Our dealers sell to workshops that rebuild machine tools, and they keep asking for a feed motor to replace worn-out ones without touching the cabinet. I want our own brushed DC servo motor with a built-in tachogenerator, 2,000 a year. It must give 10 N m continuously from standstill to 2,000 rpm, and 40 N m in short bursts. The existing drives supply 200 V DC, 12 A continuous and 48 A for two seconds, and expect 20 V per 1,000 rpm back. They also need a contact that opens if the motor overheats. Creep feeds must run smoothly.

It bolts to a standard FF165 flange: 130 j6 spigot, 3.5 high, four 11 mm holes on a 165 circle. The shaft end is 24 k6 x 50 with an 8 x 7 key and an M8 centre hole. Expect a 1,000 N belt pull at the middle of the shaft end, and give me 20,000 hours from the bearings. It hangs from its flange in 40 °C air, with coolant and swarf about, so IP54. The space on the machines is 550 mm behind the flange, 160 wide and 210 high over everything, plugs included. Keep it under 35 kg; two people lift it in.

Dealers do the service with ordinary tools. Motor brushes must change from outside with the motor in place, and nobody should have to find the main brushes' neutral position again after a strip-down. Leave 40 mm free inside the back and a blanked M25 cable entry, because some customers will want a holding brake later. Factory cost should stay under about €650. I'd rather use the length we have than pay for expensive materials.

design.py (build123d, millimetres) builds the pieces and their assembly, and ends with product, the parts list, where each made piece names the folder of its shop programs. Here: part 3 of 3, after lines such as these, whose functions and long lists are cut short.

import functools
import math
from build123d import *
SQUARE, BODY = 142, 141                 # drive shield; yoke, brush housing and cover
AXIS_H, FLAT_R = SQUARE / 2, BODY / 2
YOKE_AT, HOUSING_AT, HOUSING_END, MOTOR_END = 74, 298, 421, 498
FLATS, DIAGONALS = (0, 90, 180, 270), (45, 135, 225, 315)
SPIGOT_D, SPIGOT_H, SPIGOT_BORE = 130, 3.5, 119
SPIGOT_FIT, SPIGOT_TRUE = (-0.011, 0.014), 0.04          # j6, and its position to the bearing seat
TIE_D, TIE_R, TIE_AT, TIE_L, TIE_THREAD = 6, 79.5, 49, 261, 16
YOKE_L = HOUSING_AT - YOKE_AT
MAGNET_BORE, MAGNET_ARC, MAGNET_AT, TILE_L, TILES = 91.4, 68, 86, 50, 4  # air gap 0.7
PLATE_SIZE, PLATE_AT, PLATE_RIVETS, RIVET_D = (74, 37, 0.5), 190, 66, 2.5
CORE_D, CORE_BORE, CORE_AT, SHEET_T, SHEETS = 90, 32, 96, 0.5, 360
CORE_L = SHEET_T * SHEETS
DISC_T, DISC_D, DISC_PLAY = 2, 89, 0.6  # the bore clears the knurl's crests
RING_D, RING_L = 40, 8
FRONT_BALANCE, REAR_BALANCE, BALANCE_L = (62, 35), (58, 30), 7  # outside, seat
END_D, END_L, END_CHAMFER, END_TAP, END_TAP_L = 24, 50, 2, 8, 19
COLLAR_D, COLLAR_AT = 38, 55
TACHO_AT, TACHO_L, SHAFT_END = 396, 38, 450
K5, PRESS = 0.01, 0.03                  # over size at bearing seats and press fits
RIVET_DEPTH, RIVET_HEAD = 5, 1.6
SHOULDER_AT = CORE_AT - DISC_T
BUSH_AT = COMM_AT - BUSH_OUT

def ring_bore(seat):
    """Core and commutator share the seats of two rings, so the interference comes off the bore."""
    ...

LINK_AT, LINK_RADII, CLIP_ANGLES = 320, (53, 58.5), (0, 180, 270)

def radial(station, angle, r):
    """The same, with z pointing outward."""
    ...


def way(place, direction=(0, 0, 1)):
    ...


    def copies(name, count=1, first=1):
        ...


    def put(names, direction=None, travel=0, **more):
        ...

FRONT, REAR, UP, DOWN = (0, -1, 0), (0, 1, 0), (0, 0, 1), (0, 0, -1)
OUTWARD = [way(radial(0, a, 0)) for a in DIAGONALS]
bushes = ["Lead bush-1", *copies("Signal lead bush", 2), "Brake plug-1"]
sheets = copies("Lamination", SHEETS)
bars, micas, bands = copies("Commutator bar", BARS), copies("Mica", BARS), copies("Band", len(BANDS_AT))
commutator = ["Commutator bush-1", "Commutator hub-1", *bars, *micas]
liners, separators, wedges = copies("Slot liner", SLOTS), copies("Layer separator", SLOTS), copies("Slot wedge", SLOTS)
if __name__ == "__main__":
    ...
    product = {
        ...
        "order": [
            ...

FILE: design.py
            {"group": "armature", "steps": [
                # the core is stacked upright on the press's anvil, in a skewing fixture, and stays there until the shaft is pressed through it in one stroke
                put(sheets[-1]),
                *[put(name, FRONT, 2) for name in (*reversed(sheets[:-1]), "End disc-1")],
                put("Shaft-1", FRONT, SHAFT_END - SHOULDER_AT + 5),
                *[put(name, REAR, SHAFT_END - CORE_AT - CORE_L + 5) for name in ("End disc-2", "Press ring-1")],
                *[put(name, REAR, SHAFT_END - BUSH_AT + 5) for name in (commutator, "Rear balancing ring-1")],
                put("Front balancing ring-1", FRONT, END_L + COLLAR_AT + 5),
                # liners and wedges are pushed along the skewed slots, and the separators go in between the layers
                put(liners, in_place="threaded"),
                put("Winding-1", in_place="wound"),
                put(separators, in_place="threaded"),
                put(wedges, in_place="threaded"),
                put(bands, in_place="wound"),
                # here the leads are soldered into the risers; the armature is impregnated, its track turned to size on the bearing seats and undercut, and it is balanced
                put("Tacho key-1", UP, 10),
                put(["Rear bearing inner-1", "Rear bearing outer-1"], REAR, 95),
                # a sleeve presses on the inner ring through the shield's throat; circlip and seal follow the same way
                put("@drive end", FRONT, 135),
                put("Circlip-1", FRONT, 75),
                put("Shaft seal-1", FRONT, 65)]},
            *[{"group": f"holder {k}", "steps": [put(f"Brush guide-{k}"), put(f"Brush holder-{k}", OUTWARD[k - 1], 45)]} for k in range(1, 5)],
            *[{"group": f"cap {k}", "steps": [put(f"Brush cap-{k}"), put(f"Cap seal-{k}", OUTWARD[k - 1], 10)]} for k in range(1, 5)],
            {"group": "brush end", "steps": [
                put("Brush housing-1"),
                *[put(f"@holder {k + 1}", OUTWARD[k], 65) for k in range(4)],
                *[put(names, FRONT, 45) for names in (copies("Holder screw", 4), copies("Cable lug", 4, 6), [*copies("Cable lug", 2, 10), *copies("Guide washer", 2)],
                                                      copies("Guide screw", 4))],
                *[put(name, path=[way(radial(0, a, 0), (0, 0, -4)), [0, -45, 0]]) for name, a in zip((*copies("Link clip", 3), "Thermostat-1"), (*CLIP_ANGLES, 90))],
                put(copies("Tie rod", 4), FRONT, 25),
                put("Wave washer-1", FRONT, 95)]},
            {"group": "terminals", "steps": [put("Terminal block-1"), put(copies("Terminal stud", 2), DOWN, 25), put(copies("Terminal nut", 2), UP, 20)]},
            put("Yoke-1"),
            put("Cage ring-2", FRONT, YOKE_L),
            # the tiles go in clear of the wall, on a mandrel that runs in the keyways, expands and presses them into the resin
            *[put(f"Magnet-{k + 1}", path=[way(radial(0, FLATS[k % 4], 0), (0, 0, -3)), [0, -YOKE_L, 0]]) for k in reversed(range(4 * TILES))],
            *[put(names, FRONT, YOKE_L) for names in (copies("Holding bar", 4), "Cage ring-1", copies("Cage screw", 4), "Dowel-1")],
            put([*copies("Cage screw", 4, 5), "Dowel-2"], REAR, 30),
            put("@armature", FRONT, SHAFT_END - YOKE_AT + 10),
            put("@brush end", REAR, HOUSING_AT - TIE_AT + 10),
            *[put(f"{name}-{k + 1}", path=[[0, -14, 0], [30 * v for v in OUTWARD[k]]]) for name in ("Tie washer", "Tie nut") for k in range(4)],
            # brush, spring and contact plate hang together by the braid and go in as one
            *[put(f"{name}-{k + 1}", OUTWARD[k], 65) for name in ("Brush", "Brush spring", "Contact plate") for k in range(4)],
            *[put(f"@cap {k + 1}", OUTWARD[k], 30) for k in range(4)],
            *[put(name, REAR, 70) for name in ("Tacho armature-1", "Tacho washer-1", "Tacho nut-1", "Tacho field ring-1", "Tacho brush ring-1")],
            *[put(copies(name, 4), REAR, 60) for name in ("Brush ring washer", "Tacho screw")],
            *[put(f"{name}-{k + 1}", OUTWARD[k], 35) for name in ("Tacho brush", "Tacho spring", "Tacho brush cap") for k in range(4)],
            put("Box gasket-1", UP, 20),
            put("Terminal box-1", UP, 20),
            *[put(names, UP, 55) for names in (copies("Lock washer", 4, 5), copies("Box screw", 4), bushes, "@terminals", copies("Terminal washer", 2), copies("Block screw", 2),
                                               "Cable lug-5", "Terminal washer-5", "Earth screw-1")],
            *[put([f"Power {name}-1", f"Signal {name}-1"], FRONT, 25) for name in ("gasket", "connector")],
            put(copies("Connector screw", 8), FRONT, 55),
            *[put(name, REAR, 20) for name in ("Gland washer-1", "Cable gland-1")],
            *[put(names, UP, 35) for names in (copies("Cable lug", 2), copies("Cable lug", 2, 3), copies("Terminal washer", 2, 3), copies("Terminal nut", 2, 3),
                                               "Lid gasket-1", "Lid-1", copies("Lock washer", 4, 9), copies("Lid screw", 4))],
            put("Cover gasket-1", REAR, 45),
            put("Rear cover-1", REAR, 45),
            *[put(copies(name, 4), REAR, 90) for name in ("Lock washer", "Cover screw")],
            put(["Rating plate-1", "Warning sign-1"], (1, 0, 0), 15),
            put(copies("Drive rivet", 4), (1, 0, 0), 15),
            put("Warning sign-2", (-1, 0, 0), 15),
            put(copies("Drive rivet", 2, 5), (-1, 0, 0), 15),
            put("Key-1", UP, 15),
        ],
        "show": [{"move": {"shaft": 90}, "seconds": 0.8}, {"move": {"shaft": 180}, "seconds": 0.8}, {"move": {"shaft": 1080}, "seconds": 2.4, "steady": True}, {"move": {"shaft": 0}, "seconds": 2}],
        "tolerances": {
            "Drive shield": {"features": [{"at": [SPIGOT_D / 2, 0, -SPIGOT_H / 2], "size": list(SPIGOT_FIT), "position": SPIGOT_TRUE}]},
            "Shaft": {"features": [{"at": [(seat + PRESS) / 2, 0, z], "size": "h7"}
                                   for seat, z in ((FRONT_BALANCE[1], COLLAR_AT - BALANCE_L / 2), (CORE_BORE, CORE_AT + CORE_L + DISC_T + RING_L / 2))]},
            **{name: {"features": [{"at": [ring_bore(seat) / 2, 0, length / 2], "size": "H7"}]}
               for name, seat, length in (("Press ring", CORE_BORE, RING_L), ("Front balancing ring", FRONT_BALANCE[1], BALANCE_L), ("Rear balancing ring", REAR_BALANCE[1], BALANCE_L))},
        },
        "stands": False,
        "mounted": ["Drive shield-1"],
        "spec": {
            "size": [BODY + 2 * (PLATE_SIZE[2] + RIVET_HEAD), MOTOR_END + END_L, None],
            "grams": 30000,
            "volts": 200, "watts": 2100, "ip": 54,
            "mates": [["Drive shield-1", "PCD 165"], ["Shaft-1", "M8"]],
            "loads": [{"on": "Shaft-1", "newtons": 1000, "way": list(DOWN), "at": [0, -END_L / 2, AXIS_H]}, {"joint": "shaft", "newton_metres": 40}],
        },
    }
